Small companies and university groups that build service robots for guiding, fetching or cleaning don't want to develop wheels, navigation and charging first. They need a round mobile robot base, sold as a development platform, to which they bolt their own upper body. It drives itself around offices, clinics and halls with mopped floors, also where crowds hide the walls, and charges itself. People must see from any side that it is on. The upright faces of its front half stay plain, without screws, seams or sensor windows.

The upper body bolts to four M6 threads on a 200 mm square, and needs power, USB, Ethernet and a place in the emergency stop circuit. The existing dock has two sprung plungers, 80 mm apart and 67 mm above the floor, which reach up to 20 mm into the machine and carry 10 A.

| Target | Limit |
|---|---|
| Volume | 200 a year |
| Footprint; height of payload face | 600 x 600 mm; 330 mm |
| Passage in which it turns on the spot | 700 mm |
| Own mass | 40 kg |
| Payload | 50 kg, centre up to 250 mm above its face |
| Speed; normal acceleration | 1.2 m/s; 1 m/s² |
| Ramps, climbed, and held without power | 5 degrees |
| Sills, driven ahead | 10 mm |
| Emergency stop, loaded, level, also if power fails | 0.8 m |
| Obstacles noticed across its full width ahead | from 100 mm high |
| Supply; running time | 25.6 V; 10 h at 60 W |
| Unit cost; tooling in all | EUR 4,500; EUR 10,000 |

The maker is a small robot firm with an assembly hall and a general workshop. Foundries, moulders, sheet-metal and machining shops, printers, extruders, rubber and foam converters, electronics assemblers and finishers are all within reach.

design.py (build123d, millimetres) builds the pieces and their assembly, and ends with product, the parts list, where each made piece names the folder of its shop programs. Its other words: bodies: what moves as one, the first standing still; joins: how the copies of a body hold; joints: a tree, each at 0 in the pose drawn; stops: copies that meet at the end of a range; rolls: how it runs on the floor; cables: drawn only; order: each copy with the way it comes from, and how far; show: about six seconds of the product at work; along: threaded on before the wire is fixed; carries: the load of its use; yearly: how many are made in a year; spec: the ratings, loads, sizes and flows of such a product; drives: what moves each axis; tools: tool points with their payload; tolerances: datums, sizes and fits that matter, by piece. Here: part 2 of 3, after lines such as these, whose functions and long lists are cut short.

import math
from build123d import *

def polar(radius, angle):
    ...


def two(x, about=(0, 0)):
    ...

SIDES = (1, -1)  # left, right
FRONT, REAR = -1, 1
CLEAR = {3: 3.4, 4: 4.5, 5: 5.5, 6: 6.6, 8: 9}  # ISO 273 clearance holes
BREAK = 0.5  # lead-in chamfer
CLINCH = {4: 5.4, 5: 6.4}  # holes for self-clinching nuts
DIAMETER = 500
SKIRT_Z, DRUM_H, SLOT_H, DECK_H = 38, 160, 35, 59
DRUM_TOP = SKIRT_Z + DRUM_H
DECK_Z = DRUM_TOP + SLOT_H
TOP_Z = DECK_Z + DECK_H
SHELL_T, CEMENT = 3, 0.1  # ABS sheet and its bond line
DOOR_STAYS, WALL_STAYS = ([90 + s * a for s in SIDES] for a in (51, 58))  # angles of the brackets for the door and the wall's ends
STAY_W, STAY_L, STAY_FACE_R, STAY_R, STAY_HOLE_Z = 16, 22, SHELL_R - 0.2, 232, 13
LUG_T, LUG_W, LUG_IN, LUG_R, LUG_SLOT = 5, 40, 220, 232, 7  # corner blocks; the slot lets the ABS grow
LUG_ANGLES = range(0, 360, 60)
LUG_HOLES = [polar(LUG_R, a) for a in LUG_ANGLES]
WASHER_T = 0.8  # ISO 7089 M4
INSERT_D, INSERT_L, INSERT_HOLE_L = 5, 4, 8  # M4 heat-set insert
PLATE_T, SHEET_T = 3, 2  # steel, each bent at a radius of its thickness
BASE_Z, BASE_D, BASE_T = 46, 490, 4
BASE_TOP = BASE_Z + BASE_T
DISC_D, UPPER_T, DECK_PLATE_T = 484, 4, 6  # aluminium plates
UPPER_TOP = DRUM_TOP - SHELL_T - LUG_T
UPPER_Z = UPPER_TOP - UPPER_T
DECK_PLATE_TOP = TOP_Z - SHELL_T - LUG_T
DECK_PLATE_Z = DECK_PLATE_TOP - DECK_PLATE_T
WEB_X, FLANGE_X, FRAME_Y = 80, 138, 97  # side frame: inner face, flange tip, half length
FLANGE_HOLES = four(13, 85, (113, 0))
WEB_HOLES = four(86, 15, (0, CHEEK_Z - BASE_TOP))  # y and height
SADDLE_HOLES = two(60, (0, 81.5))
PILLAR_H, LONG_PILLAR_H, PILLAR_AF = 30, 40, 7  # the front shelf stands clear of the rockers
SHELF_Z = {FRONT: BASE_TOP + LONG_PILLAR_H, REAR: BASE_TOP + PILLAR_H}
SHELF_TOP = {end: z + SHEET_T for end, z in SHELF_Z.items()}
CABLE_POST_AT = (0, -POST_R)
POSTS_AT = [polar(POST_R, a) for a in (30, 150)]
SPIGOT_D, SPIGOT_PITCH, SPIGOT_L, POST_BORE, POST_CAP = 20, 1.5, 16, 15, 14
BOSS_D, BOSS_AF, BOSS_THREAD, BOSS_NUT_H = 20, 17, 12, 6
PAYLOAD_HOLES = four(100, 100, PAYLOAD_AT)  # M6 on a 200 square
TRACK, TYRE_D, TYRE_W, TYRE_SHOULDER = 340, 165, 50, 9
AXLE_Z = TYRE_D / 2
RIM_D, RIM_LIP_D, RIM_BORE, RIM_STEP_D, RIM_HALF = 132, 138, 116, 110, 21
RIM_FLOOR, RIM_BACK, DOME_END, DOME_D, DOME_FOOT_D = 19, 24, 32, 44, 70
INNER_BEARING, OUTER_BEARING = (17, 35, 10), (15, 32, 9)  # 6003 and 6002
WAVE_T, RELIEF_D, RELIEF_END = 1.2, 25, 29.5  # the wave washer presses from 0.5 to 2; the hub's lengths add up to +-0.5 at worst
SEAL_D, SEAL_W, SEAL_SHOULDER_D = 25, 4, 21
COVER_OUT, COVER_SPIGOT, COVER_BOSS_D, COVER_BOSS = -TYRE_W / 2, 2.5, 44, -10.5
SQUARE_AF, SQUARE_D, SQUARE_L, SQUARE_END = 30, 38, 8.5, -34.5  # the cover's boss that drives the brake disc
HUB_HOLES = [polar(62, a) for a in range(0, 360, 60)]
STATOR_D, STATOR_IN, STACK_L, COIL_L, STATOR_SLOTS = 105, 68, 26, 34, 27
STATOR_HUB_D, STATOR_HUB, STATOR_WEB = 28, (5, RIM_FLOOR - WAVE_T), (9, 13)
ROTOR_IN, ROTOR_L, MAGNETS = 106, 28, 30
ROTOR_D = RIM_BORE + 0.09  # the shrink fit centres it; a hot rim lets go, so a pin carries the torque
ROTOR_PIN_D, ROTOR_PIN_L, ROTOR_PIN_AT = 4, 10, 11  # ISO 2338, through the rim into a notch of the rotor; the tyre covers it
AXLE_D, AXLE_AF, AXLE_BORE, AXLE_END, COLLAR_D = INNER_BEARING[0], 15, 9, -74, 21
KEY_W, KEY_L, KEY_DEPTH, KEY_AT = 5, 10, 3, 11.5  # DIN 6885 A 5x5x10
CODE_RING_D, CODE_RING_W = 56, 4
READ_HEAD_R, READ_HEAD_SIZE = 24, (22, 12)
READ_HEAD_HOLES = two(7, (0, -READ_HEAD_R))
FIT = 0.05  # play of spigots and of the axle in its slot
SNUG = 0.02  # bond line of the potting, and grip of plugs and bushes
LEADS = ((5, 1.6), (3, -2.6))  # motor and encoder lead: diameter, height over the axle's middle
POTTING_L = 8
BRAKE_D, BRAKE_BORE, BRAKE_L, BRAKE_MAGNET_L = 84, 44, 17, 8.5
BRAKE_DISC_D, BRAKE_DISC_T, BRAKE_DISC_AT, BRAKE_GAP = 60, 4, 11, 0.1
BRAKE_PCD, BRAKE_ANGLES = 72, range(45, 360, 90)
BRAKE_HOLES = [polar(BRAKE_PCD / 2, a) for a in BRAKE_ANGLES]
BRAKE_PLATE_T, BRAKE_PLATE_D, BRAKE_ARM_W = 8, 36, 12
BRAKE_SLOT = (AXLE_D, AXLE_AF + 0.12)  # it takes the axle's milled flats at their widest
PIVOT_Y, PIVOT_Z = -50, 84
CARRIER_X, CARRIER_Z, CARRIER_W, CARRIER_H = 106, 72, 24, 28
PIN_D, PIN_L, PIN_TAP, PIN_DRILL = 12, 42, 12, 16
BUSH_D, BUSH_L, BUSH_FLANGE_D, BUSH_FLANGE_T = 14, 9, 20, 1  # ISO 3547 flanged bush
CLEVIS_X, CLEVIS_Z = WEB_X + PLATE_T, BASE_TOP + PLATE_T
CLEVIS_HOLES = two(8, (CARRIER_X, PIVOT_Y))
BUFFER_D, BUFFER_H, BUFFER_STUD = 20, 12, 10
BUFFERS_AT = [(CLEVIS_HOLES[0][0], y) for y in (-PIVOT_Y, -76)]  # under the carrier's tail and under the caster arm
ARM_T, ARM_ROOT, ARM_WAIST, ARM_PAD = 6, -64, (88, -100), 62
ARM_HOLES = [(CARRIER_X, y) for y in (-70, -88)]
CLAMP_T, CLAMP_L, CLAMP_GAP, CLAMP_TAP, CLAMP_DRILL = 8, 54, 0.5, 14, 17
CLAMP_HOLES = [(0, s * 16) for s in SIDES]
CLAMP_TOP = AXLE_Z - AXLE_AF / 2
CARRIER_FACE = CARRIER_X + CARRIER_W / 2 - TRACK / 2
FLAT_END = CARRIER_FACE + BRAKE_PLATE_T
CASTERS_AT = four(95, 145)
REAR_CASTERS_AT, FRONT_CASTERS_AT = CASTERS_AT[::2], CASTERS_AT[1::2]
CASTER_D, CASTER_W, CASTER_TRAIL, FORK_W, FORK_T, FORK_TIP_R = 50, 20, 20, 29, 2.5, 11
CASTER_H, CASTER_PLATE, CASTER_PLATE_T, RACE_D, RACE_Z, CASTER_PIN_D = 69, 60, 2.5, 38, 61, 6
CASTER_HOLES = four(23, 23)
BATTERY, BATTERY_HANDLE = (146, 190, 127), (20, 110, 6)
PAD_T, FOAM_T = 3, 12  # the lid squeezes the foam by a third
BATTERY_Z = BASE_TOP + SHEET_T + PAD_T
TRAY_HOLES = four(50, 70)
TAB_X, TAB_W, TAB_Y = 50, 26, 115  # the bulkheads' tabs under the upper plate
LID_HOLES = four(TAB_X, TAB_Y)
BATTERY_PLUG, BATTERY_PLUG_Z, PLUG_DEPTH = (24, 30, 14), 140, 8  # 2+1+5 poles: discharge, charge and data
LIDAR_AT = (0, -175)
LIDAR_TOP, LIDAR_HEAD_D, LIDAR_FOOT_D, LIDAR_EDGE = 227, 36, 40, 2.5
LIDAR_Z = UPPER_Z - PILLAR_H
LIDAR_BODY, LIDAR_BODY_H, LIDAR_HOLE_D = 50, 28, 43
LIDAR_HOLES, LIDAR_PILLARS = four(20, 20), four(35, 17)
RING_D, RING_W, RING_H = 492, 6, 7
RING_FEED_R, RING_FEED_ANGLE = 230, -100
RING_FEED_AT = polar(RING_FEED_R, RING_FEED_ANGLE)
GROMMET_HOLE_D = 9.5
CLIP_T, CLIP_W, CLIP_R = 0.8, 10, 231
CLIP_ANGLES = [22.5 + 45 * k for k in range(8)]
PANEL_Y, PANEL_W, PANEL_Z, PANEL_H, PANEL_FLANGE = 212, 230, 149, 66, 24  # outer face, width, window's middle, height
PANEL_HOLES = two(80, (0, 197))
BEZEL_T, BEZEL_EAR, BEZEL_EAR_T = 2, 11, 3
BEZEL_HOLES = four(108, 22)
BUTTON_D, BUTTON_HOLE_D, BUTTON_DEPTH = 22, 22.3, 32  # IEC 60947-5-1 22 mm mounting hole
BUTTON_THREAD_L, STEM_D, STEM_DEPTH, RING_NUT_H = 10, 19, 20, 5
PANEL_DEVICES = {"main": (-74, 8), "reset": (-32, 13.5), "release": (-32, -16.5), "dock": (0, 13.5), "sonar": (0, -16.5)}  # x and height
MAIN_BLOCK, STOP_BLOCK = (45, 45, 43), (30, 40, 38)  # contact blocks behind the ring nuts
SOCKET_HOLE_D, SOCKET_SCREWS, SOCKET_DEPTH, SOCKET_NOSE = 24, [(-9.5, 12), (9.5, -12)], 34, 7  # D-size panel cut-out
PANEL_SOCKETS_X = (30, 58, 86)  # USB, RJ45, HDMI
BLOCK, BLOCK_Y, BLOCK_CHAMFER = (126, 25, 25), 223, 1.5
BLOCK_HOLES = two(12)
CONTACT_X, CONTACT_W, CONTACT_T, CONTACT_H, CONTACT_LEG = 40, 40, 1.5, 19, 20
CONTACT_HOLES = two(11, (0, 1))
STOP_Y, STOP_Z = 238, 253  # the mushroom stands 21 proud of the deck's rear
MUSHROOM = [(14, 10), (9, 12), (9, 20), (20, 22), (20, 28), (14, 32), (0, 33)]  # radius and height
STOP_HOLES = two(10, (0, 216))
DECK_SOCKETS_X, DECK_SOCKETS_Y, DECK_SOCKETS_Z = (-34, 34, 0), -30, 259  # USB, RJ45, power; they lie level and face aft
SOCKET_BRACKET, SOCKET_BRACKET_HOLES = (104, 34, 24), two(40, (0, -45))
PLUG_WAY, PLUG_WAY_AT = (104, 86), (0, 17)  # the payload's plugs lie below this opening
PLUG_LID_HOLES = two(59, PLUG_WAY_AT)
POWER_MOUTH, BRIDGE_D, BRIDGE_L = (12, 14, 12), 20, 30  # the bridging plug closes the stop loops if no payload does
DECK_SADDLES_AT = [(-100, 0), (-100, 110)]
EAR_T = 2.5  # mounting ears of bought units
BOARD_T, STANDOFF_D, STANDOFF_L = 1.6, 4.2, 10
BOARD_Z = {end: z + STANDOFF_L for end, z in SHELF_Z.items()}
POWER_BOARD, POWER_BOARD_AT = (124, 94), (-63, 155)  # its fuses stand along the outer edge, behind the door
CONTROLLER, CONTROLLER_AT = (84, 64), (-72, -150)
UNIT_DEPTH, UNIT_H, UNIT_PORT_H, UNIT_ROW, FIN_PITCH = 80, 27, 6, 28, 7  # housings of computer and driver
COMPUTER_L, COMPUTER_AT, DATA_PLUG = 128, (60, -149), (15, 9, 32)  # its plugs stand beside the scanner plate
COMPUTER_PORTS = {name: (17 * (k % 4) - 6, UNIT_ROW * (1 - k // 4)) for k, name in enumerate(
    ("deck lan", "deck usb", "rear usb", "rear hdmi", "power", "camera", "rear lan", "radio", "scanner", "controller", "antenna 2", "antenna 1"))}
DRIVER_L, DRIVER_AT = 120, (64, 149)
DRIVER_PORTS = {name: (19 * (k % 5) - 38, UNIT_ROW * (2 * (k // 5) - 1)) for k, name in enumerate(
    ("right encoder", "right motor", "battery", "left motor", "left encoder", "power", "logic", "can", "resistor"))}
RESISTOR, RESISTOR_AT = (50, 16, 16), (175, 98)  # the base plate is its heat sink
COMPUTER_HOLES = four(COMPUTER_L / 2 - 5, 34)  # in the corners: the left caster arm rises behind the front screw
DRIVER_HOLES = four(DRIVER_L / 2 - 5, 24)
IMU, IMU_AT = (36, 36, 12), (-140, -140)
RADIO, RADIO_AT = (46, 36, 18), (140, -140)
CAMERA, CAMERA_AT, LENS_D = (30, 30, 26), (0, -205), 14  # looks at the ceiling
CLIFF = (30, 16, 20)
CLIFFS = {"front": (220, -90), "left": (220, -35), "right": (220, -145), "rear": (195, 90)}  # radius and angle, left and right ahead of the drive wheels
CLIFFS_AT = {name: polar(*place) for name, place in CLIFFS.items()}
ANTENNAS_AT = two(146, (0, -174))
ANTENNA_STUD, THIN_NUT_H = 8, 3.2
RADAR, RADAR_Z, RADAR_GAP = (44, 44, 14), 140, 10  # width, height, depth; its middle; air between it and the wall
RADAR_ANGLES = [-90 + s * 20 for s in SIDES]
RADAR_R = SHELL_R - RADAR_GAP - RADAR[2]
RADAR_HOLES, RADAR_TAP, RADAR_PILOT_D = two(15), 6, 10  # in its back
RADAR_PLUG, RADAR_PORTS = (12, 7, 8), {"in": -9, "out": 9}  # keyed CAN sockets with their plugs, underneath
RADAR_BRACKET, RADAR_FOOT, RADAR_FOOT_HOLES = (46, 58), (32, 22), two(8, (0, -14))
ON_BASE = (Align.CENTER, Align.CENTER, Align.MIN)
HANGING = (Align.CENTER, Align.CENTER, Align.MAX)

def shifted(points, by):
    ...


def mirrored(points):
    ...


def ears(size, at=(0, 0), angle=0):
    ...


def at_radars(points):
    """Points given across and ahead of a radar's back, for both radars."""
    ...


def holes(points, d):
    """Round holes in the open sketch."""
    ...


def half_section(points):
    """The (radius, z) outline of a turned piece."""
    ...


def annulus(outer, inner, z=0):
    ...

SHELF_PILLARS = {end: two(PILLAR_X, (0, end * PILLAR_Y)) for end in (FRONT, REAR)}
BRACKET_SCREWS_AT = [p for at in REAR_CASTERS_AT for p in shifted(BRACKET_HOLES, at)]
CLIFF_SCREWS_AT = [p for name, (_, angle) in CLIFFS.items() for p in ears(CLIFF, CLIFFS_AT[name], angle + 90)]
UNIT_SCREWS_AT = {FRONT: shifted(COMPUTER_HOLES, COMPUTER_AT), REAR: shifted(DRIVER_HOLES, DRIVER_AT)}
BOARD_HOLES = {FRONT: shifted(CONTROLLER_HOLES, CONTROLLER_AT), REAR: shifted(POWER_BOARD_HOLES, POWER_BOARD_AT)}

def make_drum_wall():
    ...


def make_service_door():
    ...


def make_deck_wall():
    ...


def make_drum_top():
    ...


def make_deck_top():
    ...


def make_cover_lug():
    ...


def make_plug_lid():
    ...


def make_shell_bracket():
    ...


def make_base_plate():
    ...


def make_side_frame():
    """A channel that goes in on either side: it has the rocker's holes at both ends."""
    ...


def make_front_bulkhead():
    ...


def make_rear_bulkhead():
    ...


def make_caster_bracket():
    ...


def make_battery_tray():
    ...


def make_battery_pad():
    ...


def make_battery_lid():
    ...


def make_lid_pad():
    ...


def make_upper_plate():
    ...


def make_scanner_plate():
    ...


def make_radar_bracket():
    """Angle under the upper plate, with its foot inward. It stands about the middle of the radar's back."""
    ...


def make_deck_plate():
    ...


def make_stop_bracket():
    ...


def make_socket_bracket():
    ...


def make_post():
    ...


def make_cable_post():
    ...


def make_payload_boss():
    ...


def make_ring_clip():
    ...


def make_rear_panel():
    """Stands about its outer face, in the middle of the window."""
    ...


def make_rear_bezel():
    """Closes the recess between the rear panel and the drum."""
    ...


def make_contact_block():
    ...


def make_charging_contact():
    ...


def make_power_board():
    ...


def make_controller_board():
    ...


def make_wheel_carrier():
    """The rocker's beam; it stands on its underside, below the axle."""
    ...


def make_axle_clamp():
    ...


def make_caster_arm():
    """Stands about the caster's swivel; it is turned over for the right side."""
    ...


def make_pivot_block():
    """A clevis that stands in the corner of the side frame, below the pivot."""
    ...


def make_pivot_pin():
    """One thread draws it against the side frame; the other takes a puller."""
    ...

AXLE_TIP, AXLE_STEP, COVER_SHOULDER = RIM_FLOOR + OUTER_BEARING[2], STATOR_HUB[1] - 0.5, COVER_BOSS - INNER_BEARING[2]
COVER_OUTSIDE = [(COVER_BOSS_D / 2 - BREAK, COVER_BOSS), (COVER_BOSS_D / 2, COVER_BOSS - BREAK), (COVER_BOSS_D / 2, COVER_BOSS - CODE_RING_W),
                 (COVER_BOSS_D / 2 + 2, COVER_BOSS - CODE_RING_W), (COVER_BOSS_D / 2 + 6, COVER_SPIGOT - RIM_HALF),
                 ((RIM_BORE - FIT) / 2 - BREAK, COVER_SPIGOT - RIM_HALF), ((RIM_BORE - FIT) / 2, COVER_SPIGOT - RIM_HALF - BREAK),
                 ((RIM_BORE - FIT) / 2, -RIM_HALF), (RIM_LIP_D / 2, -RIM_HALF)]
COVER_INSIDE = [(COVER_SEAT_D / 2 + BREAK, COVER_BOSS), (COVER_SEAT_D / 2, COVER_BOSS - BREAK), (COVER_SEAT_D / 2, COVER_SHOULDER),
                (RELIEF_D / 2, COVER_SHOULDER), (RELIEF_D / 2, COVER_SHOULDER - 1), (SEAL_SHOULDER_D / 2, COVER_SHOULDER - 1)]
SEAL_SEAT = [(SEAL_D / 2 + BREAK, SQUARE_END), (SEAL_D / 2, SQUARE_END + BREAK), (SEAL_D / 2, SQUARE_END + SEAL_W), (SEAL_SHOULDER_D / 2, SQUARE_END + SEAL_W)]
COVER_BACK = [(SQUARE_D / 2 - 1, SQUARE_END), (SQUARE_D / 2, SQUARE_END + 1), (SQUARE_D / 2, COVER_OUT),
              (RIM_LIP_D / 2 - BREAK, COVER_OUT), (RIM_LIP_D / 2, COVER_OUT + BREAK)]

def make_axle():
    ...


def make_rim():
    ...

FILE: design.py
def make_hub_cover():
    with BuildPart() as cover:
        revolve(half_section([*COVER_OUTSIDE, *COVER_BACK[::-1], *SEAL_SEAT, *COVER_INSIDE[::-1]]), Axis.Z)
        with BuildSketch(Plane.XY.offset(SQUARE_END)):
            Circle(SQUARE_D)
            Rectangle(SQUARE_AF, SQUARE_AF, mode=Mode.SUBTRACT)
        extrude(amount=SQUARE_L, mode=Mode.SUBTRACT)
        with Locations(*HUB_HOLES):
            Hole(CLEAR[4] / 2)
    return cover.part


def make_brake_plate():
    """Sits on the axle's flats, between their shoulder and the carrier, and takes the brake's torque."""
    with BuildPart() as plate:
        with BuildSketch() as outline:
            Circle(BRAKE_PLATE_D / 2)
            for angle in BRAKE_ANGLES[:2]:
                SlotCenterToCenter(BRAKE_PCD, BRAKE_ARM_W, rotation=angle)
            fillet(outline.vertices().sort_by_distance((0, 0, 0))[:8], 4)
            Rectangle(*BRAKE_SLOT, mode=Mode.SUBTRACT)  # broached
            holes(BRAKE_HOLES, 4)  # tapped
        extrude(amount=BRAKE_PLATE_T)
    return plate.part


def make_tyre():
    with BuildPart() as tyre:
        Cylinder(TYRE_D / 2, TYRE_W)
        fillet(tyre.edges().filter_by(GeomType.CIRCLE), TYRE_SHOULDER)
        Hole(RIM_D / 2 + FIT)
        for s in SIDES:
            revolve(half_section([(0, s * RIM_HALF), (RIM_LIP_D / 2 + 0.2, s * RIM_HALF), (RIM_LIP_D / 2 + BREAK, s * TYRE_W / 2), (0, s * TYRE_W / 2)]),
                    Axis.Z, mode=Mode.SUBTRACT)
    return tyre.part


# ---------------------------------------------------------------- bought parts

def make_stator():
    with BuildPart() as stator:
        extrude(annulus(STATOR_D, STATOR_IN), STACK_L / 2, both=True)
        with PolarLocations(STATOR_D / 2, STATOR_SLOTS):
            Box(5, 2, STACK_L, mode=Mode.SUBTRACT)
        with PolarLocations(43.5, STATOR_SLOTS):
            Box(11, 8, COIL_L)  # coils
        extrude(annulus(STATOR_IN + 2, AXLE_D, STATOR_WEB[0]), STATOR_WEB[1] - STATOR_WEB[0])
        extrude(annulus(STATOR_HUB_D, AXLE_D, STATOR_HUB[0]), STATOR_HUB[1] - STATOR_HUB[0])
        with Locations((0, AXLE_D / 2 - KEY_DEPTH + KEY_W + 0.3, 0)):
            Box(KEY_W, KEY_W, 2 * STATOR_HUB[1], align=(Align.CENTER, Align.MAX, Align.CENTER), mode=Mode.SUBTRACT)
        with Locations(*READ_HEAD_HOLES):
            Hole(CLEAR[3] / 2)
    return stator.part


def make_rotor():
    with BuildPart() as rotor:
        extrude(annulus(ROTOR_D, ROTOR_IN), ROTOR_L / 2, both=True)
        with PolarLocations(ROTOR_IN / 2, MAGNETS):
            Box(5, 1, ROTOR_L, mode=Mode.SUBTRACT)
        with Locations((0, RIM_D / 2 - ROTOR_PIN_L - 0.2, ROTOR_PIN_AT - ROTOR_PIN_D / 2)):
            Box(ROTOR_PIN_D + FIT, ROTOR_PIN_L, ROTOR_L, align=(Align.CENTER, Align.MIN, Align.MIN), mode=Mode.SUBTRACT)
    return rotor.part


def make_brake_body():
    """Magnet, armature and pressure plate as one."""
    with BuildPart() as body:
        extrude(annulus(BRAKE_D, BRAKE_BORE), BRAKE_L)
        extrude(annulus(BRAKE_DISC_D + 2, BRAKE_BORE, BRAKE_DISC_AT - BRAKE_GAP), BRAKE_DISC_T + 2 * BRAKE_GAP, mode=Mode.SUBTRACT)
        with Locations(*[(x, y, BRAKE_L) for x, y in BRAKE_HOLES]):
            CounterBoreHole(CLEAR[4] / 2, 8.5 / 2, BRAKE_L - BRAKE_MAGNET_L)
    return body.part


def make_brake_disc():
    with BuildPart() as disc:
        with BuildSketch():
            Circle(BRAKE_DISC_D / 2)
            Rectangle(SQUARE_AF + 2 * BRAKE_GAP, SQUARE_AF + 2 * BRAKE_GAP, mode=Mode.SUBTRACT)
        extrude(amount=BRAKE_DISC_T)
    return disc.part


def make_pivot_bush():
    with BuildPart() as bush:
        extrude(annulus(BUSH_FLANGE_D, PIN_D + FIT), BUSH_FLANGE_T)
        extrude(annulus(BUSH_D + 2 * SNUG, PIN_D + FIT), BUSH_FLANGE_T - BUSH_L)
    return bush.part


def make_buffer():
    with BuildPart() as buffer:
        Cylinder(BUFFER_D / 2, BUFFER_H, align=ON_BASE)
        Cylinder(6 / 2, BUFFER_STUD, align=HANGING)
    return buffer.part


def make_rotor_pin():
    with BuildPart() as pin:
        Cylinder(ROTOR_PIN_D / 2, ROTOR_PIN_L, align=ON_BASE)
        chamfer(pin.edges().filter_by(GeomType.CIRCLE), 0.4)
    return pin.part


def ring(outer, inner, width):
    with BuildPart() as part:
        extrude(annulus(outer, inner), width)
    return part.part


def bearing_rings(bore, outside, width):
    """Inner ring, and outer ring with its seals."""
    split, land = bore + 0.32 * (outside - bore), outside - 0.32 * (outside - bore)
    with BuildPart() as outer:
        extrude(annulus(outside, land), width)
        extrude(annulus(land, split + 0.1, 0.3), width - 0.6)
    return ring(split, bore, width), outer.part


def make_key():
    with BuildPart() as key:
        with BuildSketch(Plane.XZ):
            SlotOverall(KEY_L, KEY_W, rotation=90)
        extrude(amount=-KEY_W)
    return key.part


def make_potting():
    with BuildPart() as plug:
        with BuildSketch():
            Circle(AXLE_BORE / 2 - SNUG)
            for d, height in LEADS:
                holes([(0, height)], d + 2 * FIT)
        extrude(amount=POTTING_L)
    return plug.part


def make_read_head():
    with BuildPart() as head:
        with Locations((0, -READ_HEAD_R, 0)):
            Box(*READ_HEAD_SIZE, STATOR_WEB[0] - COVER_BOSS - 1, align=HANGING)
        with Locations(*READ_HEAD_HOLES):
            Hole(3 / 2, 6)
    return head.part


def make_caster_plate():
    with BuildPart() as plate:
        with BuildSketch(Plane.XY.offset(CASTER_H)):
            RectangleRounded(CASTER_PLATE, CASTER_PLATE, 6)
            holes(CASTER_HOLES, CLEAR[5])
        extrude(amount=-CASTER_PLATE_T)
        with Locations((0, 0, RACE_Z)):
            Cylinder(RACE_D / 2, CASTER_H - RACE_Z, align=ON_BASE)
    return plate.part


def make_caster_fork():
    crown, axle = RACE_Z - 6, (CASTER_TRAIL, CASTER_D / 2)
    with BuildPart() as fork:
        with BuildSketch(Plane.YZ):
            Polygon((-11, crown + 1), (axle[0] - 9.5, axle[1] - 5.5), (axle[0] + 10.5, axle[1] + 3), (12, crown + 1), align=None)
            with Locations(axle):
                Circle(FORK_TIP_R)
        extrude(amount=FORK_W / 2, both=True)
        Box(FORK_W - 2 * FORK_T, 2 * CASTER_PLATE, 2 * crown, mode=Mode.SUBTRACT)
        with Locations((0, 0, crown)):
            Cylinder(RACE_D / 2, RACE_Z - crown, align=ON_BASE)
        with Locations(Location((0, *axle), (0, 90, 0))):
            Cylinder(CASTER_PIN_D / 2, FORK_W)
            with Locations(*[(0, 0, s * FORK_W / 2) for s in SIDES]):
                Cylinder(CASTER_PIN_D, 3)  # rivet heads
    return fork.part


def make_caster_wheel():
    with BuildPart() as wheel:
        Cylinder(CASTER_D / 2, CASTER_W)
        fillet(wheel.edges().filter_by(GeomType.CIRCLE), 6)
        Cylinder(8, FORK_W - 2 * FORK_T - 0.4)
        Hole(CASTER_PIN_D / 2 + FIT)
    return wheel.part


def make_scanner():
    with BuildPart() as body:
        with BuildSketch():
            RectangleRounded(LIDAR_BODY, LIDAR_BODY, 5)
        extrude(amount=LIDAR_BODY_H)
        with Locations(*LIDAR_HOLES):
            Hole(3 / 2, 6)
    return body.part


def make_scanner_head():
    with BuildPart() as head:
        Cone(LIDAR_FOOT_D / 2, LIDAR_HEAD_D / 2, LIDAR_TOP - LIDAR_Z - LIDAR_BODY_H, align=ON_BASE)
        fillet(head.edges().sort_by(Axis.Z)[-1], LIDAR_EDGE)
    return head.part


def make_radar():
    """Stands about the middle of its back, and looks along +y."""
    with BuildPart() as radar:
        with BuildSketch(Plane.XZ):
            RectangleRounded(*RADAR[:2], 4)
        extrude(amount=-RADAR[2])
        with BuildSketch(Plane.XZ):
            Circle(RADAR_PILOT_D / 2)
        extrude(amount=SHEET_T)
        ends = radar.edges().group_by(Axis.Y)
        chamfer(ends[0] + ends[-1], BREAK)
        with Locations(*[Location((x, 0, z), (90, 0, 0)) for x, z in RADAR_HOLES]):
            Hole(3 / 2, RADAR_TAP)
        with Locations(*[(x, RADAR[2] / 2, -RADAR[1] / 2) for x in RADAR_PORTS.values()]):
            Box(*RADAR_PLUG, align=HANGING)
    return radar.part


def make_battery():
    with BuildPart() as pack:
        Box(*BATTERY, align=ON_BASE)
        fillet(pack.edges().filter_by(Axis.Z), 6)
        with Locations((0, 0, BATTERY[2])):
            Box(*BATTERY_HANDLE, align=ON_BASE)
            Box(BATTERY_HANDLE[0], BATTERY_HANDLE[1] - 20, BATTERY_HANDLE[2] - 2, align=ON_BASE, mode=Mode.SUBTRACT)
        with Locations((0, BATTERY[1] / 2, BATTERY_PLUG_Z - BATTERY_Z)):
            Box(BATTERY_PLUG[0] - 2 * SNUG, 2 * PLUG_DEPTH, BATTERY_PLUG[2] - 2 * SNUG, mode=Mode.SUBTRACT)
    return pack.part


def make_battery_plug():
    with BuildPart() as plug:
        Box(*BATTERY_PLUG, align=(Align.CENTER, Align.MIN, Align.CENTER))
    return plug.part


def finned_unit(length, mounting, ports, fins, plug=None):
    """Fanless housing on a flange, with upright sockets and their plugs. Fins: middle, count, length."""
    middle, count, fin_l = fins
    with BuildPart() as unit:
        with BuildSketch():
            RectangleRounded(length, UNIT_DEPTH, 3)
            holes(mounting, CLEAR[4])
        extrude(amount=EAR_T)
        Box(length - 20, UNIT_DEPTH, UNIT_H, align=ON_BASE)
        with Locations((middle, 0, UNIT_H)):
            with GridLocations(FIN_PITCH, 1, count, 1):
                Box(2, fin_l, 8, align=ON_BASE)
        with Locations(*[(x, y, UNIT_H) for x, y in ports.values()]):
            Box(14, 10, UNIT_PORT_H, align=ON_BASE)
            if plug:
                with Locations((0, 0, UNIT_PORT_H)):
                    Box(*plug, align=ON_BASE)
    return unit.part


def eared_unit(size, lens=0, stub=0):
    """Small housing with two ears; a lens goes through what it is screwed to, a stub antenna stands on it."""
    with BuildPart() as unit:
        with BuildSketch():
            RectangleRounded(size[0] + 20, 12, 3)
            holes(ears(size), CLEAR[3])
        extrude(amount=EAR_T)
        with BuildSketch():
            RectangleRounded(*size[:2], 3)
        extrude(amount=size[2])
        if lens:
            Cylinder(LENS_D / 2 - 0.5, lens, align=HANGING)
        if stub:
            with Locations((size[0] / 3, 0, size[2])):
                Cylinder(4, stub, align=ON_BASE)
    return unit.part


def make_antenna():
    with BuildPart() as antenna:
        revolve(half_section([(0, -ANTENNA_STUD), (3, -ANTENNA_STUD), (3, 0), (8, 0), (8, 16), (5, 22), (3.5, 105), (0, 106)]), Axis.Z)
    return antenna.part


def make_light_ring():
    with BuildPart() as strip:
        extrude(annulus(RING_D, RING_D - 2 * RING_W), RING_H)
        fillet(strip.edges().filter_by(GeomType.CIRCLE).group_by(Axis.Z)[0], 1.5)
        with Locations((RING_FEED_R - 4, 0, 0.5)):
            Box(RING_D / 2 - RING_FEED_R + 1, 10, 4, align=(Align.MIN, Align.CENTER, Align.MIN))  # moulded cable feed
    return strip.part


def make_grommet():
    r = GROMMET_HOLE_D / 2
    with BuildPart() as grommet:
        revolve(half_section([(2, -1.5), (r + 1, -1.5), (r + 1, 0), (r, 0), (r, BASE_T), (r + 1, BASE_T), (r + 1, BASE_T + 1.5), (2, BASE_T + 1.5)]), Axis.Z)
    return grommet.part


def make_wire_saddle():
    """Stands on x = 0, with its screw at the origin and its loop above."""
    with BuildPart() as saddle:
        with BuildSketch(Plane.XZ):
            with Locations((0, 11)):
                Rectangle(20, 35, align=(Align.MIN, Align.MIN))
            with Locations((10, 28.5)):
                RectangleRounded(17, 32, 2, mode=Mode.SUBTRACT)
            with Locations((0, -5)):
                Rectangle(2, 17, align=(Align.MIN, Align.MIN))
        extrude(amount=5, both=True)
        Cylinder(CLEAR[3] / 2, 4, rotation=(0, 90, 0), mode=Mode.SUBTRACT)
    return saddle.part


def button(head, depth=BUTTON_DEPTH, knob=False):
    """Panel device for a 22 mm hole; head is its (radius, z) outline in front of the panel."""
    stem = [(0, -depth), (STEM_D / 2, -depth), (STEM_D / 2, -BUTTON_THREAD_L), (BUTTON_D / 2, -BUTTON_THREAD_L), (BUTTON_D / 2, 0)]
    with BuildPart() as device:
        revolve(half_section([*stem, (14, 0), *head]), Axis.Z)
        if knob:
            with Locations((0, 0, head[-1][1])):
                Box(7, 24, 12, align=ON_BASE)
    return device.part


def switch_block(size):
    """Contacts on a collar that clamps the stem of a panel device."""
    with BuildPart() as block:
        Box(*size, align=HANGING)
        Hole(STEM_D / 2, STEM_DEPTH - BUTTON_THREAD_L)
    return block.part


def socket(mouth):
    """D-size panel socket with its mating plug behind."""
    with BuildPart() as part:
        with BuildSketch():
            RectangleRounded(26, 31, 3.5)
            holes(SOCKET_SCREWS, CLEAR[3])
        extrude(amount=EAR_T)
        Cylinder(11, SOCKET_NOSE, align=ON_BASE)
        Cylinder(SOCKET_HOLE_D / 2 - 0.2, 20, align=HANGING)
        Box(15, 15, SOCKET_DEPTH, align=HANGING)
        with Locations((0, 0, SOCKET_NOSE)):
            Box(*mouth, align=HANGING, mode=Mode.SUBTRACT)
    return part.part


def make_bridging_plug():
    with BuildPart() as plug:
        Cylinder(BRIDGE_D / 2, BRIDGE_L, align=ON_BASE)
        Box(POWER_MOUTH[0] + 2 * SNUG, POWER_MOUTH[1] + 2 * SNUG, POWER_MOUTH[2], align=HANGING)
    return plug.part


def hexagon(across, thread, height):
    with BuildPart() as part:
        with BuildSketch():
            RegularPolygon(across / 2, 6, major_radius=False)
            Circle(thread / 2, mode=Mode.SUBTRACT)
        extrude(amount=height)
    return part.part


def clinch_nut(d):
    with BuildPart() as nut:
        extrude(annulus({4: 7.9, 5: 8.7}[d], d), 2)
        extrude(annulus(CLINCH[d], d), -0.9)
    return nut.part


def button_screw(d, length):
    """ISO 7380."""
    r, k, key = {3: (2.85, 1.65, 2), 4: (3.8, 2.2, 2.5), 5: (4.75, 2.75, 3), 6: (5.25, 3.3, 4), 8: (7, 4.4, 5)}[d]
    with BuildPart() as screw:
        with BuildSketch(Plane.XZ):
            with BuildLine():
                Polyline((0.42 * r, k), (0, k), (0, -length), (d / 2, -length), (d / 2, 0), (r, 0), (r, 0.15 * k))
                ThreePointArc((r, 0.15 * k), (0.75 * r, 0.68 * k), (0.42 * r, k))
            make_face()
        revolve(axis=Axis.Z)
        with BuildSketch(Plane.XY.offset(k)):
            RegularPolygon(key / 2, 6, major_radius=False)
        extrude(amount=-0.6 * k, mode=Mode.SUBTRACT)
    return screw.part


# ---------------------------------------------------------------- places

def above(points, z):
    return [Pos(x, y, z) for x, y in points]


def below(points, z):
    return [Pos(x, y, z) * Rot(180, 0, 0) for x, y in points]


def around(angles, z):
    return [Pos(0, 0, z) * Rot(0, 0, a) for a in angles]


MODULES = around((0, 180), 0)
HUBS = [m * Plane((TRACK / 2, 0, AXLE_Z), x_dir=(0, 1, 0), z_dir=(1, 0, 0)).location for m in MODULES]
PANEL = Plane((0, PANEL_Y, PANEL_Z), x_dir=(-1, 0, 0), z_dir=(0, 1, 0)).location
PANEL_SOCKETS = [PANEL * Pos(-x, 0, 0) for x in PANEL_SOCKETS_X]
DECK_SOCKETS = [Plane((x, DECK_SOCKETS_Y, DECK_SOCKETS_Z), x_dir=(0, 0, 1), z_dir=(0, 1, 0)).location for x in DECK_SOCKETS_X]
BUTTONS = {name: PANEL * Pos(-x, z, 0) for name, (x, z) in PANEL_DEVICES.items()}
BUTTONS["stop"] = Pos(0, STOP_Y - PANEL_Y, STOP_Z - PANEL_Z) * PANEL
STAYS = ([Rot(0, 0, a) * Pos(STAY_R, 0, BASE_TOP) for a in WALL_STAYS + DOOR_STAYS]
         + [Rot(0, 0, a) * Pos(STAY_R, 0, UPPER_Z) * Rot(180, 0, 0) for a in DOOR_STAYS])
RADARS = [Rot(0, 0, a - 90) * Pos(0, RADAR_R, RADAR_Z) for a in RADAR_ANGLES]
BLOCK_TOP = BASE_TOP + BLOCK[2]
CONTACTS_AT = two(CONTACT_X, (0, BLOCK_Y))
CONTACT_SCREWS_AT = [p for at in CONTACTS_AT for p in shifted(CONTACT_HOLES, at)]


def in_modules(places):
    return [m * p for m in MODULES for p in places]


def in_hubs(places):
    return [h * p for h in HUBS for p in places]


def on_pivots(x, facing=1):
    return [Pos(s * x, PIVOT_Y, PIVOT_Z) * Rot(0, 90 * s * facing, 0) for s in SIDES]


def on_stays(radius, facing=1):
    return [p * Pos(radius - STAY_R, 0, STAY_HOLE_Z) * Rot(0, 90 * facing, 0) for p in STAYS]


def on_shelves(points, levels, up=0, side=above):
    return [p for end in (FRONT, REAR) for p in side(points[end], levels[end] + up)]


def on_webs(points, x, facing=1):
    return in_modules([Pos(x, y, BASE_TOP + z) * Rot(0, 90 * facing, 0) for y, z in points])


if __name__ == "__main__":
    m3x6, m3x8, m4x8, m4x10, m4x16, m5x8, m5x10, m6x12, m6x16, m6x20, m6x30, m8x16 = (
        button_screw(*s) for s in ((3, 6), (3, 8), (4, 8), (4, 10), (4, 16), (5, 8), (5, 10), (6, 12), (6, 16), (6, 20), (6, 30), (8, 16)))
    m4_nut, m5_nut, washer = clinch_nut(4), clinch_nut(5), ring(9, 4.3, WASHER_T)
    m6_nut, m12_nut = hexagon(10, 6, THIN_NUT_H), hexagon(18, BOSS_THREAD, BOSS_NUT_H)
    side_frame, bracket, lid_pad, potting = make_side_frame(), make_caster_bracket(), make_lid_pad(), make_potting()
    carrier, clamp, arm, clevis, pivot_pin = make_wheel_carrier(), make_axle_clamp(), make_caster_arm(), make_pivot_block(), make_pivot_pin()
    brake_plate, brake_body, brake_disc, rotor_pin, buffer = make_brake_plate(), make_brake_body(), make_brake_disc(), make_rotor_pin(), make_buffer()
    axle, rim, cover, tyre, stator, rotor, key, read_head = make_axle(), make_rim(), make_hub_cover(), make_tyre(), make_stator(), make_rotor(), make_key(), make_read_head()
    inner_6003, outer_6003 = bearing_rings(*INNER_BEARING)
    inner_6002, outer_6002 = bearing_rings(*OUTER_BEARING)
    bush, seal, code_ring = make_pivot_bush(), ring(SEAL_D, AXLE_D, SEAL_W), ring(CODE_RING_D, COVER_BOSS_D + 2 * FIT, CODE_RING_W)
    wave_washer, insert, standoff = ring(20, OUTER_BEARING[0] + 0.2, WAVE_T), ring(INSERT_D, 4, -INSERT_L), ring(STANDOFF_D, 3, STANDOFF_L)
    caster_plate, caster_fork, caster_wheel = make_caster_plate(), make_caster_fork(), make_caster_wheel()
    post, boss, lug, clip, contact = make_post(), make_payload_boss(), make_cover_lug(), make_ring_clip(), make_charging_contact()
    pillar, ring_nut, saddle, antenna = hexagon(PILLAR_AF, 4, PILLAR_H), ring(28, BUTTON_D, RING_NUT_H), make_wire_saddle(), make_antenna()
    usb_socket, lan_socket, stay, long_pillar = socket((13, 6, 12)), socket((12, 11, 12)), make_shell_bracket(), hexagon(PILLAR_AF, 4, LONG_PILLAR_H)
    push_button, barrel, cliff = button([(14, 5), (10, 6), (10, 8), (0, 8)]), button([(14, 4), (11, 4), (11, 28), (0, 28)]), eared_unit(CLIFF, lens=BASE_T)
    radar, radar_bracket = make_radar(), make_radar_bracket()
    assembly = Compound(children=[
        Pos(0, 0, BASE_Z) * make_base_plate(),  # Base plate-1
        *[p * side_frame for p in in_modules([Pos(0, 0, BASE_TOP)])],  # Side frame
        *[p * m5_nut for p in in_modules(above(FLANGE_HOLES, BASE_TOP + PLATE_T))],  # Lower flange nut
        *[p * m5_nut for p in in_modules(below(FLANGE_HOLES, UPPER_Z - PLATE_T))],  # Upper flange nut

        *[p * m5_nut for p in on_webs(WEB_HOLES, WEB_X, -1)],  # Web nut
        *[p * m5x10 for p in in_modules(below(FLANGE_HOLES, BASE_Z))],  # Frame screw
        Pos(0, 0, SHELF_Z[FRONT]) * make_front_bulkhead(),  # Front bulkhead-1
        Pos(0, 0, SHELF_Z[REAR]) * make_rear_bulkhead(),  # Rear bulkhead-1
        *[p * m5x8 for p in on_webs(WEB_HOLES, WEB_X + PLATE_T + SHEET_T)],  # Bulkhead screw
        *[p * long_pillar for p in above(SHELF_PILLARS[FRONT], BASE_TOP)],  # Long pillar
        *[p * pillar for p in above(SHELF_PILLARS[REAR], BASE_TOP) + above(shifted(LIDAR_PILLARS, LIDAR_AT), LIDAR_Z)],  # Pillar
        *[p * m4x8 for p in below(SHELF_PILLARS[FRONT] + SHELF_PILLARS[REAR], BASE_Z) + on_shelves(SHELF_PILLARS, SHELF_TOP)],  # Pillar screw
        *[p * m4x8 for p in below(shifted(LIDAR_PILLARS, LIDAR_AT), LIDAR_Z - UPPER_T) + above(shifted(LIDAR_PILLARS, LIDAR_AT), UPPER_TOP)],  # Pillar screw
        *[p * saddle for p in in_modules([Pos(WEB_X + PLATE_T, y, BASE_TOP + z) for y, z in SADDLE_HOLES])],  # Wire saddle
        *[p * m3x6 for p in on_webs(SADDLE_HOLES, WEB_X + PLATE_T + 2)],  # Saddle screw
        Pos(0, 0, UPPER_Z) * make_upper_plate(),  # Upper plate-1
        *[p * m5x10 for p in in_modules(above(FLANGE_HOLES, UPPER_TOP))],  # Frame screw

        *[p * buffer for p in above(mirrored(BUFFERS_AT), CLEVIS_Z)],  # Buffer
        *[p * m6_nut for p in below(mirrored(BUFFERS_AT), BASE_TOP)],  # Buffer nut
        *[Pos(0, PIVOT_Y, 0) * p * clevis for p in in_modules([Pos(CLEVIS_X, 0, CLEVIS_Z)])],  # Pivot block
        *[p * m6x16 for p in below(mirrored(CLEVIS_HOLES), BASE_Z)],  # Block screw
        *[p * pivot_pin for p in on_pivots(CLEVIS_X)],  # Pivot pin
        *[p * m6x12 for p in on_pivots(WEB_X, -1)],  # Pivot screw
        *[p * carrier for p in above(two(CARRIER_X), CARRIER_Z)],  # Wheel carrier
        *[p * bush for p in on_pivots(CARRIER_X + CARRIER_W / 2) + on_pivots(CARRIER_X - CARRIER_W / 2, -1)],  # Pivot bush
        Pos(*FRONT_CASTERS_AT[0], CASTER_H) * arm,  # Caster arm-1
        Pos(*FRONT_CASTERS_AT[1], CASTER_H + ARM_T) * Rot(0, 180, 0) * arm,  # Caster arm-2
        *[p * m6x30 for p in above(mirrored(ARM_HOLES), CARRIER_Z + CARRIER_H)],  # Arm screw
        *[p * clamp for p in above(two(CARRIER_X), CLAMP_TOP - CLAMP_T)],  # Axle clamp
        *[p * m6x20 for p in in_modules(below(shifted(CLAMP_HOLES, (CARRIER_X, 0)), CLAMP_TOP - CLAMP_T))],  # Clamp screw

        *[h * axle for h in HUBS],  # Axle
        *[h * Pos(0, 0, AXLE_END) * potting for h in HUBS],  # Lead seal
        *[h * Pos(0, AXLE_D / 2 - KEY_DEPTH, KEY_AT) * key for h in HUBS],  # Stator key
        *[h * stator for h in HUBS],  # Motor stator
        *[h * Pos(0, 0, STATOR_WEB[0]) * read_head for h in HUBS],  # Encoder head
        *[p * m3x8 for p in in_hubs(above(READ_HEAD_HOLES, STATOR_WEB[1]))],  # Encoder screw
        *[h * Pos(0, 0, COVER_SHOULDER) * inner_6003 for h in HUBS],  # Cover bearing inner ring
        *[h * Pos(0, 0, COVER_SHOULDER) * outer_6003 for h in HUBS],  # Cover bearing outer ring
        *[h * Pos(0, 0, RIM_FLOOR) * inner_6002 for h in HUBS],  # Rim bearing inner ring
        *[h * Pos(0, 0, RIM_FLOOR) * outer_6002 for h in HUBS],  # Rim bearing outer ring
        *[h * Pos(0, 0, STATOR_HUB[1]) * wave_washer for h in HUBS],  # Wave washer
        *[h * rim for h in HUBS],  # Rim
        *[h * rotor for h in HUBS],  # Motor rotor
        *[h * Pos(0, RIM_D / 2, ROTOR_PIN_AT) * Rot(90, 0, 0) * rotor_pin for h in HUBS],  # Rotor pin
        *[h * tyre for h in HUBS],  # Tyre
        *[h * cover for h in HUBS],  # Hub cover
        *[h * Pos(0, 0, SQUARE_END) * seal for h in HUBS],  # Shaft seal
        *[h * Pos(0, 0, COVER_BOSS - CODE_RING_W) * code_ring for h in HUBS],  # Encoder ring
        *[p * m4x10 for p in in_hubs(below(HUB_HOLES, COVER_OUT))],  # Hub screw
        *[h * Pos(0, 0, CARRIER_FACE) * brake_plate for h in HUBS],  # Brake plate
        *[h * Pos(0, 0, FLAT_END) * brake_body for h in HUBS],  # Brake body
        *[h * Pos(0, 0, FLAT_END + BRAKE_DISC_AT) * brake_disc for h in HUBS],  # Brake disc
        *[p * m4x16 for p in in_hubs(above(BRAKE_HOLES, FLAT_END + BRAKE_MAGNET_L))],  # Brake screw

        *[p * bracket for p in above(REAR_CASTERS_AT, BASE_TOP)],  # Caster bracket
        *[p * m5_nut for p in above(BRACKET_SCREWS_AT, BASE_TOP + PLATE_T)],  # Bracket nut
        *[p * m5_nut for at in REAR_CASTERS_AT for p in above(shifted(CASTER_HOLES, at), CASTER_H + PLATE_T)],  # Caster nut
        *[p * m5x10 for p in below(BRACKET_SCREWS_AT, BASE_Z)],  # Bracket screw
        *[p * caster_plate for p in above(CASTERS_AT, 0)],  # Caster plate
        *[p * caster_fork for p in above(CASTERS_AT, 0)],  # Caster fork
        *[p * Rot(0, 90, 0) * caster_wheel for p in above(shifted(CASTERS_AT, (0, CASTER_TRAIL)), CASTER_D / 2)],  # Caster wheel
        *[p * m5x8 for at in CASTERS_AT for p in below(shifted(CASTER_HOLES, at), CASTER_H - CASTER_PLATE_T)],  # Caster screw

        Pos(0, 0, BASE_TOP) * make_battery_tray(),  # Battery tray-1
        *[p * m5_nut for p in above(TRAY_HOLES, BASE_TOP + SHEET_T)],  # Tray nut
        *[p * m5x8 for p in below(TRAY_HOLES, BASE_Z)],  # Tray screw
        Pos(0, 0, BATTERY_Z - PAD_T) * make_battery_pad(),  # Battery pad-1
        Pos(0, 0, BATTERY_Z) * make_battery(),  # Battery-1
        Pos(0, BATTERY[1] / 2 - PLUG_DEPTH, BATTERY_PLUG_Z) * make_battery_plug(),  # Battery plug-1
        Pos(0, 0, UPPER_TOP) * make_battery_lid(),  # Battery lid-1
        *[p * lid_pad for p in above(two(TAB_X), UPPER_TOP - FOAM_T)],  # Lid pad
        *[p * m4_nut for end in (FRONT, REAR) for p in below(two(TAB_X, (0, end * TAB_Y)), UPPER_Z - SHEET_T)],  # Lid nut
        *[p * m4x10 for p in above(LID_HOLES, UPPER_TOP + SHEET_T)],  # Lid screw

        *[p * standoff for p in on_shelves(BOARD_HOLES, SHELF_Z)],  # Standoff
        Pos(*CONTROLLER_AT, BOARD_Z[FRONT]) * make_controller_board(),  # Controller board-1
        Pos(*POWER_BOARD_AT, BOARD_Z[REAR]) * make_power_board(),  # Power board-1
        *[p * m3x6 for p in on_shelves(BOARD_HOLES, BOARD_Z, BOARD_T)],  # Board screw
        Pos(*COMPUTER_AT, SHELF_TOP[FRONT]) * finned_unit(COMPUTER_L, COMPUTER_HOLES, COMPUTER_PORTS, (-35, 5, 76), DATA_PLUG),  # Computer-1
        Pos(*DRIVER_AT, SHELF_TOP[REAR]) * finned_unit(DRIVER_L, DRIVER_HOLES, DRIVER_PORTS, (0, 14, 36)),  # Motor driver-1
        *[p * m4_nut for p in on_shelves(UNIT_SCREWS_AT, SHELF_Z, side=below)],  # Unit nut
        *[p * m4x8 for p in on_shelves(UNIT_SCREWS_AT, SHELF_TOP, EAR_T)],  # Unit screw
        Pos(*RESISTOR_AT, BASE_TOP) * eared_unit(RESISTOR),  # Brake resistor-1
        *[p * m3x6 for p in above(ears(RESISTOR, RESISTOR_AT), BASE_TOP + EAR_T)],  # Resistor screw
        *[Pos(*CLIFFS_AT[name], BASE_TOP) * Rot(0, 0, angle + 90) * cliff for name, (_, angle) in CLIFFS.items()],  # Cliff sensor
        below([IMU_AT], UPPER_Z)[0] * eared_unit(IMU),  # Inertial sensor-1
        below([RADIO_AT], UPPER_Z)[0] * eared_unit(RADIO, stub=50),  # Radio-1
        below([CAMERA_AT], DECK_PLATE_Z)[0] * eared_unit(CAMERA, lens=TOP_Z - DECK_PLATE_Z - 1),  # Camera-1
        *[p * m3x6 for p in above(CLIFF_SCREWS_AT, BASE_TOP + EAR_T) + below(ears(IMU, IMU_AT) + ears(RADIO, RADIO_AT), UPPER_Z - EAR_T)],  # Sensor screw
        *[p * m3x6 for p in below(ears(CAMERA, CAMERA_AT), DECK_PLATE_Z - EAR_T)],  # Sensor screw
        *[p * antenna for p in above(ANTENNAS_AT, BASE_TOP)],  # Antenna
        *[p * m6_nut for p in below(ANTENNAS_AT, BASE_Z)],  # Antenna nut
        Pos(*LIDAR_AT, LIDAR_Z - UPPER_T) * make_scanner_plate(),  # Scanner plate-1
        Pos(*LIDAR_AT, LIDAR_Z) * make_scanner(),  # Lidar base-1
        Pos(*LIDAR_AT, LIDAR_Z + LIDAR_BODY_H) * make_scanner_head(),  # Lidar head-1
        *[p * m3x8 for p in below(shifted(LIDAR_HOLES, LIDAR_AT), LIDAR_Z - UPPER_T)],  # Lidar screw
        *[p * radar_bracket for p in RADARS],  # Radar bracket
        *[p * m4_nut for p in below(at_radars(RADAR_FOOT_HOLES), UPPER_Z - SHEET_T)],  # Radar bracket nut
        *[p * m4x10 for p in above(at_radars(RADAR_FOOT_HOLES), UPPER_TOP)],  # Radar bracket screw
        *[p * radar for p in RADARS],  # Radar
        *[p * Pos(x, -SHEET_T, z) * Rot(90, 0, 0) * m3x6 for p in RADARS for x, z in RADAR_HOLES],  # Radar screw

        Pos(0, 0, BASE_Z - RING_H) * Rot(0, 0, RING_FEED_ANGLE) * make_light_ring(),  # Light ring-1
        *[p * Pos(CLIP_R, 0, 0) * clip for p in around(CLIP_ANGLES, BASE_Z)],  # Ring clip
        *[p * m3x6 for p in below([polar(CLIP_R, a) for a in CLIP_ANGLES], BASE_Z - CLIP_T)],  # Clip screw
        Pos(*RING_FEED_AT, BASE_Z) * make_grommet(),  # Grommet-1
        Pos(0, BLOCK_Y, BASE_TOP) * make_contact_block(),  # Contact block-1
        *[p * contact for p in above(CONTACTS_AT, BLOCK_TOP)],  # Charging contact
        *[p * insert for p in above(CONTACT_SCREWS_AT, BLOCK_TOP) + below(shifted(BLOCK_HOLES, (0, BLOCK_Y)), BASE_TOP)],  # Insert
        *[p * m4x8 for p in above(CONTACT_SCREWS_AT, BLOCK_TOP + CONTACT_T) + below(shifted(BLOCK_HOLES, (0, BLOCK_Y)), BASE_Z)],  # Contact screw

        Pos(0, PANEL_Y, PANEL_Z) * make_rear_panel(),  # Rear panel-1
        *[p * m4_nut for p in below(PANEL_HOLES, UPPER_Z - PLATE_T)],  # Panel nut
        *[p * m4x10 for p in above(PANEL_HOLES, UPPER_TOP)],  # Panel screw
        Pos(0, PANEL_Y, PANEL_Z) * make_rear_bezel(),  # Rear bezel-1
        *[PANEL * p * m3x6 for p in above(BEZEL_HOLES, BEZEL_EAR_T)],  # Bezel screw
        BUTTONS["main"] * button([(14, 6), (12, 8), (0, 8)], STEM_DEPTH, knob=True),  # Main switch-1
        BUTTONS["main"] * Pos(0, 0, -BUTTON_THREAD_L) * switch_block(MAIN_BLOCK),  # Main switch block-1
        BUTTONS["reset"] * push_button,  # Reset button-1
        BUTTONS["release"] * push_button,  # Brake release button-1
        BUTTONS["dock"] * barrel,  # Dock receiver-1
        BUTTONS["sonar"] * barrel,  # Sonar-1
        Pos(0, STOP_Y, STOP_Z) * make_stop_bracket(),  # Stop bracket-1
        BUTTONS["stop"] * button(MUSHROOM, STEM_DEPTH),  # Emergency stop button-1
        BUTTONS["stop"] * Pos(0, 0, -BUTTON_THREAD_L) * switch_block(STOP_BLOCK),  # Stop switch block-1
        *[b * Pos(0, 0, -PLATE_T - RING_NUT_H) * ring_nut for b in BUTTONS.values()],  # Ring nut
        Pos(0, DECK_SOCKETS_Y, DECK_SOCKETS_Z) * make_socket_bracket(),  # Socket bracket-1
        *[p * m4_nut for p in below(SOCKET_BRACKET_HOLES, DECK_PLATE_Z - SHEET_T)],  # Panel nut
        *[p * m4x10 for p in above(STOP_HOLES + SOCKET_BRACKET_HOLES, DECK_PLATE_TOP)],  # Panel screw
        *[p * usb_socket for p in (PANEL_SOCKETS[0], DECK_SOCKETS[0])],  # USB socket
        *[p * lan_socket for p in (PANEL_SOCKETS[1], DECK_SOCKETS[1])],  # RJ45 socket
        PANEL_SOCKETS[2] * socket((14, 5, 12)),  # HDMI socket-1
        DECK_SOCKETS[2] * socket(POWER_MOUTH),  # Payload power socket-1
        DECK_SOCKETS[2] * Pos(0, 0, SOCKET_NOSE) * make_bridging_plug(),  # Bridging plug-1
        *[s * p * m3x6 for s in PANEL_SOCKETS + DECK_SOCKETS for p in above(SOCKET_SCREWS, EAR_T)],  # Socket screw

        *[p * post for p in above(POSTS_AT, UPPER_TOP)],  # Post
        Pos(*CABLE_POST_AT, UPPER_TOP) * make_cable_post(),  # Cable post-1
        Pos(*CABLE_POST_AT, UPPER_Z - 10) * hexagon(30, SPIGOT_D, 10),  # Post nut-1
        *[p * m8x16 for p in below(POSTS_AT, UPPER_Z) + above([*POSTS_AT, CABLE_POST_AT], DECK_PLATE_TOP)],  # Post screw
        Pos(0, 0, DECK_PLATE_Z) * make_deck_plate(),  # Deck plate-1
        *[p * boss for p in above(PAYLOAD_HOLES, DECK_PLATE_TOP)],  # Payload boss
        *[p * m12_nut for p in below(PAYLOAD_HOLES, DECK_PLATE_Z)],  # Boss nut
        *[p * Rot(0, 90, 0) * saddle for p in above(DECK_SADDLES_AT, DECK_PLATE_Z)],  # Wire saddle
        *[p * m3x6 for p in below(DECK_SADDLES_AT, DECK_PLATE_Z - 2)],  # Saddle screw
        Pos(*PLUG_WAY_AT, DECK_PLATE_TOP) * make_plug_lid(),  # Plug lid-1

        Pos(0, 0, SKIRT_Z) * make_drum_wall(),  # Drum wall-1
        Pos(0, 0, SKIRT_Z) * make_service_door(),  # Service door-1
        *[p * stay for p in STAYS],  # Shell bracket
        *[p * m4_nut for p in on_stays(STAY_FACE_R - SHEET_T, -1)],  # Shell nut
        *[p * Pos(0, 0, SHEET_T) * m4x8 for p in STAYS],  # Shell screw
        Pos(0, 0, DRUM_TOP - SHELL_T) * make_drum_top(),  # Drum top-1
        Pos(0, 0, DECK_Z) * make_deck_wall(),  # Deck wall-1
        Pos(0, 0, TOP_Z - SHELL_T) * make_deck_top(),  # Deck top-1
        *[p * lug for p in around(LUG_ANGLES, UPPER_TOP) + around(LUG_ANGLES, DECK_PLATE_TOP)],  # Cover lug
        *[p * washer for z in (UPPER_TOP, DECK_PLATE_TOP) for p in above(LUG_HOLES, z + LUG_T)],  # Cover washer
        *[p * m4x10 for z in (UPPER_TOP, DECK_PLATE_TOP) for p in above(LUG_HOLES, z + LUG_T + WASHER_T)],  # Cover screw
        *[p * washer for p in on_stays(DIAMETER / 2)],  # Cover washer
        *[p * m4x10 for p in on_stays(DIAMETER / 2 + WASHER_T) + above(PLUG_LID_HOLES, DECK_PLATE_TOP + LUG_T)],  # Cover screw
    ])


# ---------------------------------------------------------------- product

UP, DOWN, AFT, FORE, LEFT, RIGHT = (0, 0, 1), (0, 0, -1), (0, 1, 0), (0, -1, 0), (1, 0, 0), (-1, 0, 0)
HANDS = (("left", 1, LEFT, RIGHT), ("right", 2, RIGHT, LEFT))  # name, number, outward, inward
CASTER_NAMES = ("rear left", "front left", "rear right", "front right")


def span(name, first, last):
    return [f"{name}-{k}" for k in range(first, last + 1)]


def share(name, n, each=1):
    """The copies of a piece that belong to the nth of several like sets."""
    return span(name, (n - 1) * each + 1, n * each)


def put(copies, way=None, travel=30):
    step = {"put": [copies] if isinstance(copies, str) else copies}
    return {**step, "from": way, "travel": travel} if way else step


def group(name, *steps):
    return {"group": name, "steps": list(steps)}


def made(name, material, finish, **more):
    return {name: {"folder": name.lower().replace(" ", "_"), "material": material, "finish": finish, **more}}


def bought(name, what, finish, grams, **more):
    return {name: {"bought": what, "finish": finish, "grams": grams, **more}}


def thread(d, pitch, start, end, male=False):
    return {"male": male, "d": d, "pitch": pitch, "from": start, "to": end}


STEEL, STRONG_STEEL, ALUMINIUM, STAINLESS = "mild steel S235", "structural steel S355", "aluminium 6061-T6", "stainless steel 303"
BLACK, WHITE = "black paint", "#f2f2f2 paint"
CASTER = "swivel castor 50 mm, polyurethane wheel, double ball race, 40 kg"
LIDAR = "2D lidar scanner 12 V 4 W, 270 degrees, 30 m, with its spin motor and encoder"
MOTOR = "frameless outrunner BLDC motor 24 V 150 W, 27 slots 30 poles, 7 N m, with thermistor"
BRAKE = "spring-applied brake 24 V 10 W, 5 N m, 84 x 17, for a square hub"
STOP, MAIN_SWITCH = "emergency stop switch 22 mm, 2 NC, 24 V 3 A", "rotary main switch 22 mm, 32 V 30 A"
ENCODER = "magnetic ring encoder 4096 counts with commutation outputs"
SCREWS = {"M3x6": ("Board", "Sensor", "Clip", "Bezel", "Socket", "Saddle", "Resistor", "Radar"), "M3x8": ("Encoder", "Lidar"),
          "M4x8": ("Pillar", "Unit", "Contact", "Shell"), "M4x10": ("Hub", "Cover", "Panel", "Lid", "Radar bracket"), "M4x16": ("Brake",),
          "M5x8": ("Bulkhead", "Caster", "Tray"), "M5x10": ("Frame", "Bracket"),
          "M6x12": ("Pivot",), "M6x16": ("Block",), "M6x20": ("Clamp",), "M6x30": ("Arm",), "M8x16": ("Post",)}
ON_PLASTIC = ("Board", "Sensor", "Bezel", "Socket", "Saddle", "Lidar", "Radar", "Contact", "Cover")  # liquid thread lock would crack it
CLINCH_NUTS = {4: ("Lid", "Unit", "Panel", "Shell", "Radar bracket"), 5: ("Lower flange", "Upper flange", "Web", "Bracket", "Caster", "Tray")}
BUTTON_THREAD = [thread(BUTTON_D, 1.5, (0, 0, 0), (0, 0, -BUTTON_THREAD_L), male=True)]

pieces = {
    **made("Drum wall", "ABS", WHITE), **made("Drum top", "ABS", WHITE), **made("Service door", "ABS", WHITE), **made("Plug lid", "ABS", "white plastic"),
    **made("Shell bracket", STEEL, "zinc steel"), **made("Socket bracket", STEEL, "zinc steel"), **made("Stop bracket", STEEL, "yellow paint"),
    **made("Deck wall", "ABS", WHITE), **made("Deck top", "ABS", WHITE), **made("Cover lug", "ABS", "white plastic"),
    **made("Base plate", STRONG_STEEL, BLACK), **made("Side frame", STEEL, "zinc steel"), **made("Caster bracket", STEEL, "zinc steel"),
    **made("Front bulkhead", STEEL, "zinc steel"), **made("Rear bulkhead", STEEL, "zinc steel"), **made("Rear panel", STEEL, BLACK),
    **made("Battery tray", STEEL, "zinc steel"), **made("Battery lid", STEEL, "zinc steel"), **made("Radar bracket", STEEL, "zinc steel"),
    **made("Battery pad", "rubber EPDM", "black rubber"), **made("Lid pad", "foam", "black foam"),
    **made("Upper plate", "aluminium 5052-H32", "aluminium"), **made("Scanner plate", "aluminium 5052-H32", "aluminium"),
    **made("Deck plate", ALUMINIUM, "aluminium"),
    **made("Post", STAINLESS, "stainless steel"), **made("Cable post", STAINLESS, "stainless steel"),
    **made("Payload boss", STAINLESS, "stainless steel"),
    **made("Wheel carrier", ALUMINIUM, "aluminium"), **made("Axle clamp", STRONG_STEEL, "zinc steel"), **made("Caster arm", STRONG_STEEL, "zinc steel"),
    **made("Pivot block", ALUMINIUM, "aluminium"), **made("Pivot pin", "hardened shaft steel", "steel"), **made("Brake plate", STRONG_STEEL, "zinc steel"),
    **made("Axle", "steel C45", "blackened steel"), **made("Rim", ALUMINIUM, "black anodised aluminium"),
    **made("Hub cover", ALUMINIUM, "black anodised aluminium"), **made("Tyre", "rubber NR", "black rubber"),
    **made("Rear bezel", "PA12", "dark grey plastic"), **made("Contact block", "acetal (POM)", "black plastic"),
    **made("Charging contact", "brass C260", "nickel"), **made("Ring clip", "stainless steel 304", "stainless steel"),
    **made("Power board", "FR4", "green"), **made("Controller board", "FR4", "green"),
    **bought("Motor stator", MOTOR, "copper", 1050, material="steel"), **bought("Motor rotor", MOTOR, "steel", 360, material="steel"),
    **bought("Brake body", BRAKE, "zinc steel", 480, material="steel"), **bought("Brake disc", BRAKE, "dark grey plastic", 15),
    **bought("Encoder head", ENCODER, "black plastic", 10, threads=[thread(3, 0.5, (*p, 0), (*p, -6)) for p in READ_HEAD_HOLES]),
    **bought("Encoder ring", ENCODER, "dark grey plastic", 18),
    **{f"{where} bearing {which} ring": {"bought": f"BEARING {size}"} for where, size in (("Cover", 6003), ("Rim", 6002)) for which in ("inner", "outer")},
    **bought("Wave washer", "wave spring washer 15.2 x 20, three turns, free height 2.5, solid 0.5, 60 N at 1.2", "steel", 1, material="spring steel"),
    **bought("Shaft seal", "radial lip seal 17 x 25 x 4", "black rubber", 3, material="rubber NBR"),
    **bought("Lead seal", "neutral-cure silicone, potted round the leads", "black rubber", 1, material="silicone"),
    **bought("Stator key", "parallel key DIN 6885 A 5x5x10", "steel", 2, material="steel"),
    **bought("Pivot bush", "flanged plain bush 12 x 14 x 9, steel with PTFE lining", "steel", 4, material="steel"),
    **bought("Buffer", "rubber buffer 20 x 12 with M6 x 10 stud", "black rubber", 9, material="rubber NR",
             threads=[thread(6, 1, (0, 0, 0), (0, 0, -BUFFER_STUD), male=True)]),
    **bought("Caster plate", CASTER, "blackened steel", 85), **bought("Caster fork", CASTER, "blackened steel", 75), **bought("Caster wheel", CASTER, "black rubber", 45),
    **bought("Lidar base", LIDAR, "black plastic", 95, threads=[thread(3, 0.5, (*p, 0), (*p, 6)) for p in LIDAR_HOLES]),
    **bought("Lidar head", LIDAR, "black plastic", 35),
    **bought("Battery", "LiFePO4 battery pack 25.6 V 29.4 Ah with protection board (BMS), thermistor, gauge on CAN and its own charge port", "#2c5aa0 plastic", 6000),
    **bought("Battery plug", "keyed battery plug 2+1+5 poles, 30 A", "black plastic", 15, material="PA6"),
    **bought("Computer", "fanless navigation computer 12 V 15 W with Wi-Fi", "dark grey paint", 550),
    **bought("Motor driver", "two-channel servo driver 24 V, 15 A rated and 30 A peak a channel, CAN, logic supply, enable input and brake chopper", BLACK, 430),
    **bought("Brake resistor", "aluminium-clad resistor 8.2 ohm 50 W", "#c8a030 paint", 35),
    **bought("Dock receiver", "infrared dock receiver 22 mm, 12 V, CAN", "black plastic", 30, threads=BUTTON_THREAD),
    **bought("Sonar", "ultrasonic range sensor 22 mm, 12 V, CAN", "black plastic", 35, threads=BUTTON_THREAD),
